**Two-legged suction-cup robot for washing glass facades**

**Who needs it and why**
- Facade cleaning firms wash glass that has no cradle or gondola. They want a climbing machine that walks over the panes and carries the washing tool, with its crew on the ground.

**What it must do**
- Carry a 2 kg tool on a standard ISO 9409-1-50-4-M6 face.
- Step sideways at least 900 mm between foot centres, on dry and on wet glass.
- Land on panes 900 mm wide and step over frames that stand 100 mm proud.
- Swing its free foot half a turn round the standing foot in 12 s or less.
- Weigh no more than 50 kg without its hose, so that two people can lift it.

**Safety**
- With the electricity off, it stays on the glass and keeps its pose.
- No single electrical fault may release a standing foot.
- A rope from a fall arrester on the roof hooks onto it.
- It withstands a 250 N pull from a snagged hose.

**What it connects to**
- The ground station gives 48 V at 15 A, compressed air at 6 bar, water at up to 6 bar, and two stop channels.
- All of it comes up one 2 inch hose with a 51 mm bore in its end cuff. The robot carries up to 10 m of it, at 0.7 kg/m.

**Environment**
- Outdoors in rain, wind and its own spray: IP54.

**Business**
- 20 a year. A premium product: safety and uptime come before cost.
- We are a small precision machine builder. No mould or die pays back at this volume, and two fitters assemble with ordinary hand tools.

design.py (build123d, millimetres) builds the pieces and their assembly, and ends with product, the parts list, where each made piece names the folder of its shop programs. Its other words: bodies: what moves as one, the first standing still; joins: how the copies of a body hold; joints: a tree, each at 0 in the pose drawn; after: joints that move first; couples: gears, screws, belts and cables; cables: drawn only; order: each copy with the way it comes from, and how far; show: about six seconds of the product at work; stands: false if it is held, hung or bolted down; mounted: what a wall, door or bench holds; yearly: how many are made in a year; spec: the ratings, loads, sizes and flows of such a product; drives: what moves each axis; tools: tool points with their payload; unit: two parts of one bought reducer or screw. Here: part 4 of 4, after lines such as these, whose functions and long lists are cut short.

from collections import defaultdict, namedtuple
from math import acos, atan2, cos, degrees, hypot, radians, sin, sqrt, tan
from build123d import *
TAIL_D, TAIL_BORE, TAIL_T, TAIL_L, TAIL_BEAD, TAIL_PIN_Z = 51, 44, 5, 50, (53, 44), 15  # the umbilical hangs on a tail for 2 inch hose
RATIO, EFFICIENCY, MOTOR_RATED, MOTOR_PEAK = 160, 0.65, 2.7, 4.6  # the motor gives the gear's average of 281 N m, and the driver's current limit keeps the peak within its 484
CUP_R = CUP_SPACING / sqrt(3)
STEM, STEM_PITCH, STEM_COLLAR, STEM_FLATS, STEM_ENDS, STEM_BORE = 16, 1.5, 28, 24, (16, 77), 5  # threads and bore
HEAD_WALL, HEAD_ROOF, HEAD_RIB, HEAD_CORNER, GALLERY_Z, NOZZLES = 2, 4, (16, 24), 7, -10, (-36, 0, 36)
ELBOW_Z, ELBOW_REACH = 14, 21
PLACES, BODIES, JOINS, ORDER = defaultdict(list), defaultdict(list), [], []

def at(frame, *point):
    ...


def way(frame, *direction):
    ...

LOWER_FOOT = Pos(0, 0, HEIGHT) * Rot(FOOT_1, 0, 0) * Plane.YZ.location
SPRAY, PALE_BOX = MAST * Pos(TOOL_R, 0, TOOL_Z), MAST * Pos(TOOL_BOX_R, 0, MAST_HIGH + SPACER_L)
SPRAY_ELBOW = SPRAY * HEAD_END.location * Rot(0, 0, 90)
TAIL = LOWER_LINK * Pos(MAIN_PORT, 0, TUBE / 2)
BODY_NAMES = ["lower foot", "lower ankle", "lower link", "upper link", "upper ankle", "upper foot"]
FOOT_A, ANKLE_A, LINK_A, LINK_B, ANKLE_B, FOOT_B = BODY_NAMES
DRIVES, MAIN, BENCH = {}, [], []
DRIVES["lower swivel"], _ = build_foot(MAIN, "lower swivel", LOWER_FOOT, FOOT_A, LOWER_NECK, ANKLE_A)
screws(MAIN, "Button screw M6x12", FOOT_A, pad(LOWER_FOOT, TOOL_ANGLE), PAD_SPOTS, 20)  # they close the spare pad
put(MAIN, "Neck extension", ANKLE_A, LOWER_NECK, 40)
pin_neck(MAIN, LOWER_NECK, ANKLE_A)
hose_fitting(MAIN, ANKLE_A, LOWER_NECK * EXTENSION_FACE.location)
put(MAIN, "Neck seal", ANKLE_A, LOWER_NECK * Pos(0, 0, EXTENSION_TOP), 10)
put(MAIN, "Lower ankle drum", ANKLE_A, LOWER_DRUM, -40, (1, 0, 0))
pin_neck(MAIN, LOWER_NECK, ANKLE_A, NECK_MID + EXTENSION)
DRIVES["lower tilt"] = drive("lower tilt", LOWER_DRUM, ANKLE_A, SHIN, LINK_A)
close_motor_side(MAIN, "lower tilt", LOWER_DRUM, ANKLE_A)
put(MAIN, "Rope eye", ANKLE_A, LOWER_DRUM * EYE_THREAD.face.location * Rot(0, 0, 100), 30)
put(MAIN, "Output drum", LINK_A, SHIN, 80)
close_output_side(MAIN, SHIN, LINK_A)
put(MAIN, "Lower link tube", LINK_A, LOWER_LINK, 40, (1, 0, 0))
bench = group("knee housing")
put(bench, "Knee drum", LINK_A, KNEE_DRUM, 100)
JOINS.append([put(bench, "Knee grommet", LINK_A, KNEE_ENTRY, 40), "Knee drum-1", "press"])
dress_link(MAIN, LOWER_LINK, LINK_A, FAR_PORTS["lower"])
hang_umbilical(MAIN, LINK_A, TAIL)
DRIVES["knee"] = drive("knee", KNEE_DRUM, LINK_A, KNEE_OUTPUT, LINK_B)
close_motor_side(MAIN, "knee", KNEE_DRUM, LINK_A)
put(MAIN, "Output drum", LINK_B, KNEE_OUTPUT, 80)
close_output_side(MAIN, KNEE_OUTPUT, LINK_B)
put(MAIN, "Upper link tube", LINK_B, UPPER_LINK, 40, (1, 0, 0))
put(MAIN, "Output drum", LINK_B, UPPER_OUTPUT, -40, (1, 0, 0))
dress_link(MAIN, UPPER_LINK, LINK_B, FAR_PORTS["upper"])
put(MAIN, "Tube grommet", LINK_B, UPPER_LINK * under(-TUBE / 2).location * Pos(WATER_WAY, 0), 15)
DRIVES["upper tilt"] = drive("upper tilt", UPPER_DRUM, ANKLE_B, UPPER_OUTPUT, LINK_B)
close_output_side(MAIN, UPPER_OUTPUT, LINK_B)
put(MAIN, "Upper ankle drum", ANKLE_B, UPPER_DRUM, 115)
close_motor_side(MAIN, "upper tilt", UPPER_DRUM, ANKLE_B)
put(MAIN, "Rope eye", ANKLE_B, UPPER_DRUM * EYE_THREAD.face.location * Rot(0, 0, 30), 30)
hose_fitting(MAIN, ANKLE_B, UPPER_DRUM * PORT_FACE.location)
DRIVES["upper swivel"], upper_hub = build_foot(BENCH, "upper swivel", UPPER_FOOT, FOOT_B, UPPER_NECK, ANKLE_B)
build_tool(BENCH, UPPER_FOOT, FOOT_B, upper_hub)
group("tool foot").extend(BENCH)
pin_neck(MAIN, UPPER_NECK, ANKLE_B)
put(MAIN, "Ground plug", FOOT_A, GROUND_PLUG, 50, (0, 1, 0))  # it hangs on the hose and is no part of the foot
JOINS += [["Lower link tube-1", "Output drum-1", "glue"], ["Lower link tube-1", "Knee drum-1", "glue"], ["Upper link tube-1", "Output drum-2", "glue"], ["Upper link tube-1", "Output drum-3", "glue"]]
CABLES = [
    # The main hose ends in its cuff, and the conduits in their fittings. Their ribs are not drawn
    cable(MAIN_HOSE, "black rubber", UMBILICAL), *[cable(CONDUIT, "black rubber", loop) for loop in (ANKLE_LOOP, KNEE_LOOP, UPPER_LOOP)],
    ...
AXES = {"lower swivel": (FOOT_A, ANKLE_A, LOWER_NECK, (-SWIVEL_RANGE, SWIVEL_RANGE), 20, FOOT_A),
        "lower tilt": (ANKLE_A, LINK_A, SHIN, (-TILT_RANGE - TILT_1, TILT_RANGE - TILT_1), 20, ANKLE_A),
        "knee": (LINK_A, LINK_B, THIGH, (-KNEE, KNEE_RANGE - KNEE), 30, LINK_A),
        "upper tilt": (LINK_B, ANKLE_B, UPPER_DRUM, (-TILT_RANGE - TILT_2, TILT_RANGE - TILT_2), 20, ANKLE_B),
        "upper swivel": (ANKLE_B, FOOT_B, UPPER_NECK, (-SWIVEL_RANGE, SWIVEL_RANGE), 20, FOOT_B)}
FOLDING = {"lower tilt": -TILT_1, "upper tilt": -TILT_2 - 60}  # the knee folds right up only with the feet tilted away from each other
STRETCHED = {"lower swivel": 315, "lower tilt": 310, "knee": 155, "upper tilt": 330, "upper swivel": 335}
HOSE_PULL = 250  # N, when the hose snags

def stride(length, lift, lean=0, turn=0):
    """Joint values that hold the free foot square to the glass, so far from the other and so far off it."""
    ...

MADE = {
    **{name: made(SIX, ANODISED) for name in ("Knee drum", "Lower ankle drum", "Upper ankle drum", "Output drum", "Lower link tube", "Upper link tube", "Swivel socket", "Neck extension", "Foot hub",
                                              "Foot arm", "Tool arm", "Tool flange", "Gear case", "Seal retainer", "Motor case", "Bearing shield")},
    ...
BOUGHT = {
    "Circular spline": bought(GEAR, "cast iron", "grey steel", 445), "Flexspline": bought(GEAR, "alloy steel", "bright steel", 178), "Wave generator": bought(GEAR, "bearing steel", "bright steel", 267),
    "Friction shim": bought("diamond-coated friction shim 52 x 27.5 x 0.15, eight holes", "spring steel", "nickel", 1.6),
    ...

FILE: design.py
product = {
    "name": "Biped suction-cup facade climbing robot",
    "yearly": 20,
    "pieces": {**{name: {"folder": name.lower().replace(" ", "_"), **piece} for name, piece in MADE.items()}, **BOUGHT},
    "bodies": {body: BODIES[body] for body in BODY_NAMES + [f"{name} rotor" for name in AXES]},
    "joins": JOINS,
    "joints": [{"name": name, "type": "hinge", "on": on, "moves": moves, "at": at(frame, 0, 0, 0), "axis": way(frame, 0, 0, 1), "range": list(span), **({"after": FOLDING} if name == "knee" else {})}
               for name, (on, moves, frame, span, _, _) in AXES.items()]
    + [{"name": f"{name} rotor", "type": "hinge", "on": motor, "moves": f"{name} rotor", "at": at(frame, 0, 0, 0), "axis": way(frame, 0, 0, 1)} for name, (_, _, frame, _, _, motor) in AXES.items()],
    "couples": [{"follows": f"{name} rotor", "drive": name, "ratio": -RATIO if axis[5] == axis[0] else RATIO, "between": DRIVES[name]["gear"], "unit": True} for name, axis in AXES.items()],
    "drives": [{"joint": name, "by": DRIVES[name]["by"], "rated": round(MOTOR_RATED * RATIO * EFFICIENCY), "peak": round(MOTOR_PEAK * RATIO * EFFICIENCY), "speed": axis[4], "brake": True} for name, axis in AXES.items()],
    "tools": [{"on": "Tool flange-1", "at": at(SPRAY, 0, 0, 0), "payload_kg": 2}],
    "cables": CABLES,
    "order": ORDER + MAIN,
    "show": [{"move": stride(1000, 0), "seconds": 1.3}, {"move": stride(960, 90, -22, 22), "seconds": 1.2}, {"move": stride(820, 90, 10, -10), "seconds": 1.6},
             {"move": stride(560, 90), "seconds": 1.3}, {"move": stride(560, 0), "seconds": 0.6}],
    "stands": False,
    # Vacuum holds these three cups to the glass, and at each step the feet change roles
    "mounted": [name for name in BODIES[FOOT_A] if name.startswith("Cup lip")],
    "spec": {"grams": 40000, "volts": 48, "watts": 720, "ip": 54, "mates": [["Tool flange-1", "PCD 50"]],
             "loads": [*[{"joint": name, "newton_metres": torque} for name, torque in STRETCHED.items()], {"in": "Spray head-1", "bar": 6},
                       {"on": "Hose tail-1", "newtons": HOSE_PULL, "way": [0, 0, -1], "at": at(TAIL, 0, 0, TAIL_L)}],
             "flows": [{"of": "water", "bar": 6, "in": at(SPRAY_ELBOW, ELBOW_REACH - 2, 0, ELBOW_Z), "out": at(SPRAY, NOZZLES[0], 0, -HEAD_RIB[1] - 7), "bore": 3},
                       {"of": "air", "bar": 0.75, "in": at(LOWER_FOOT, CUP_R, 0, STEM_ENDS[0] - 1), "out": at(PLACES["Elbow"][0], ELBOW_REACH - 2, 0, ELBOW_Z), "bore": 3}]},
}
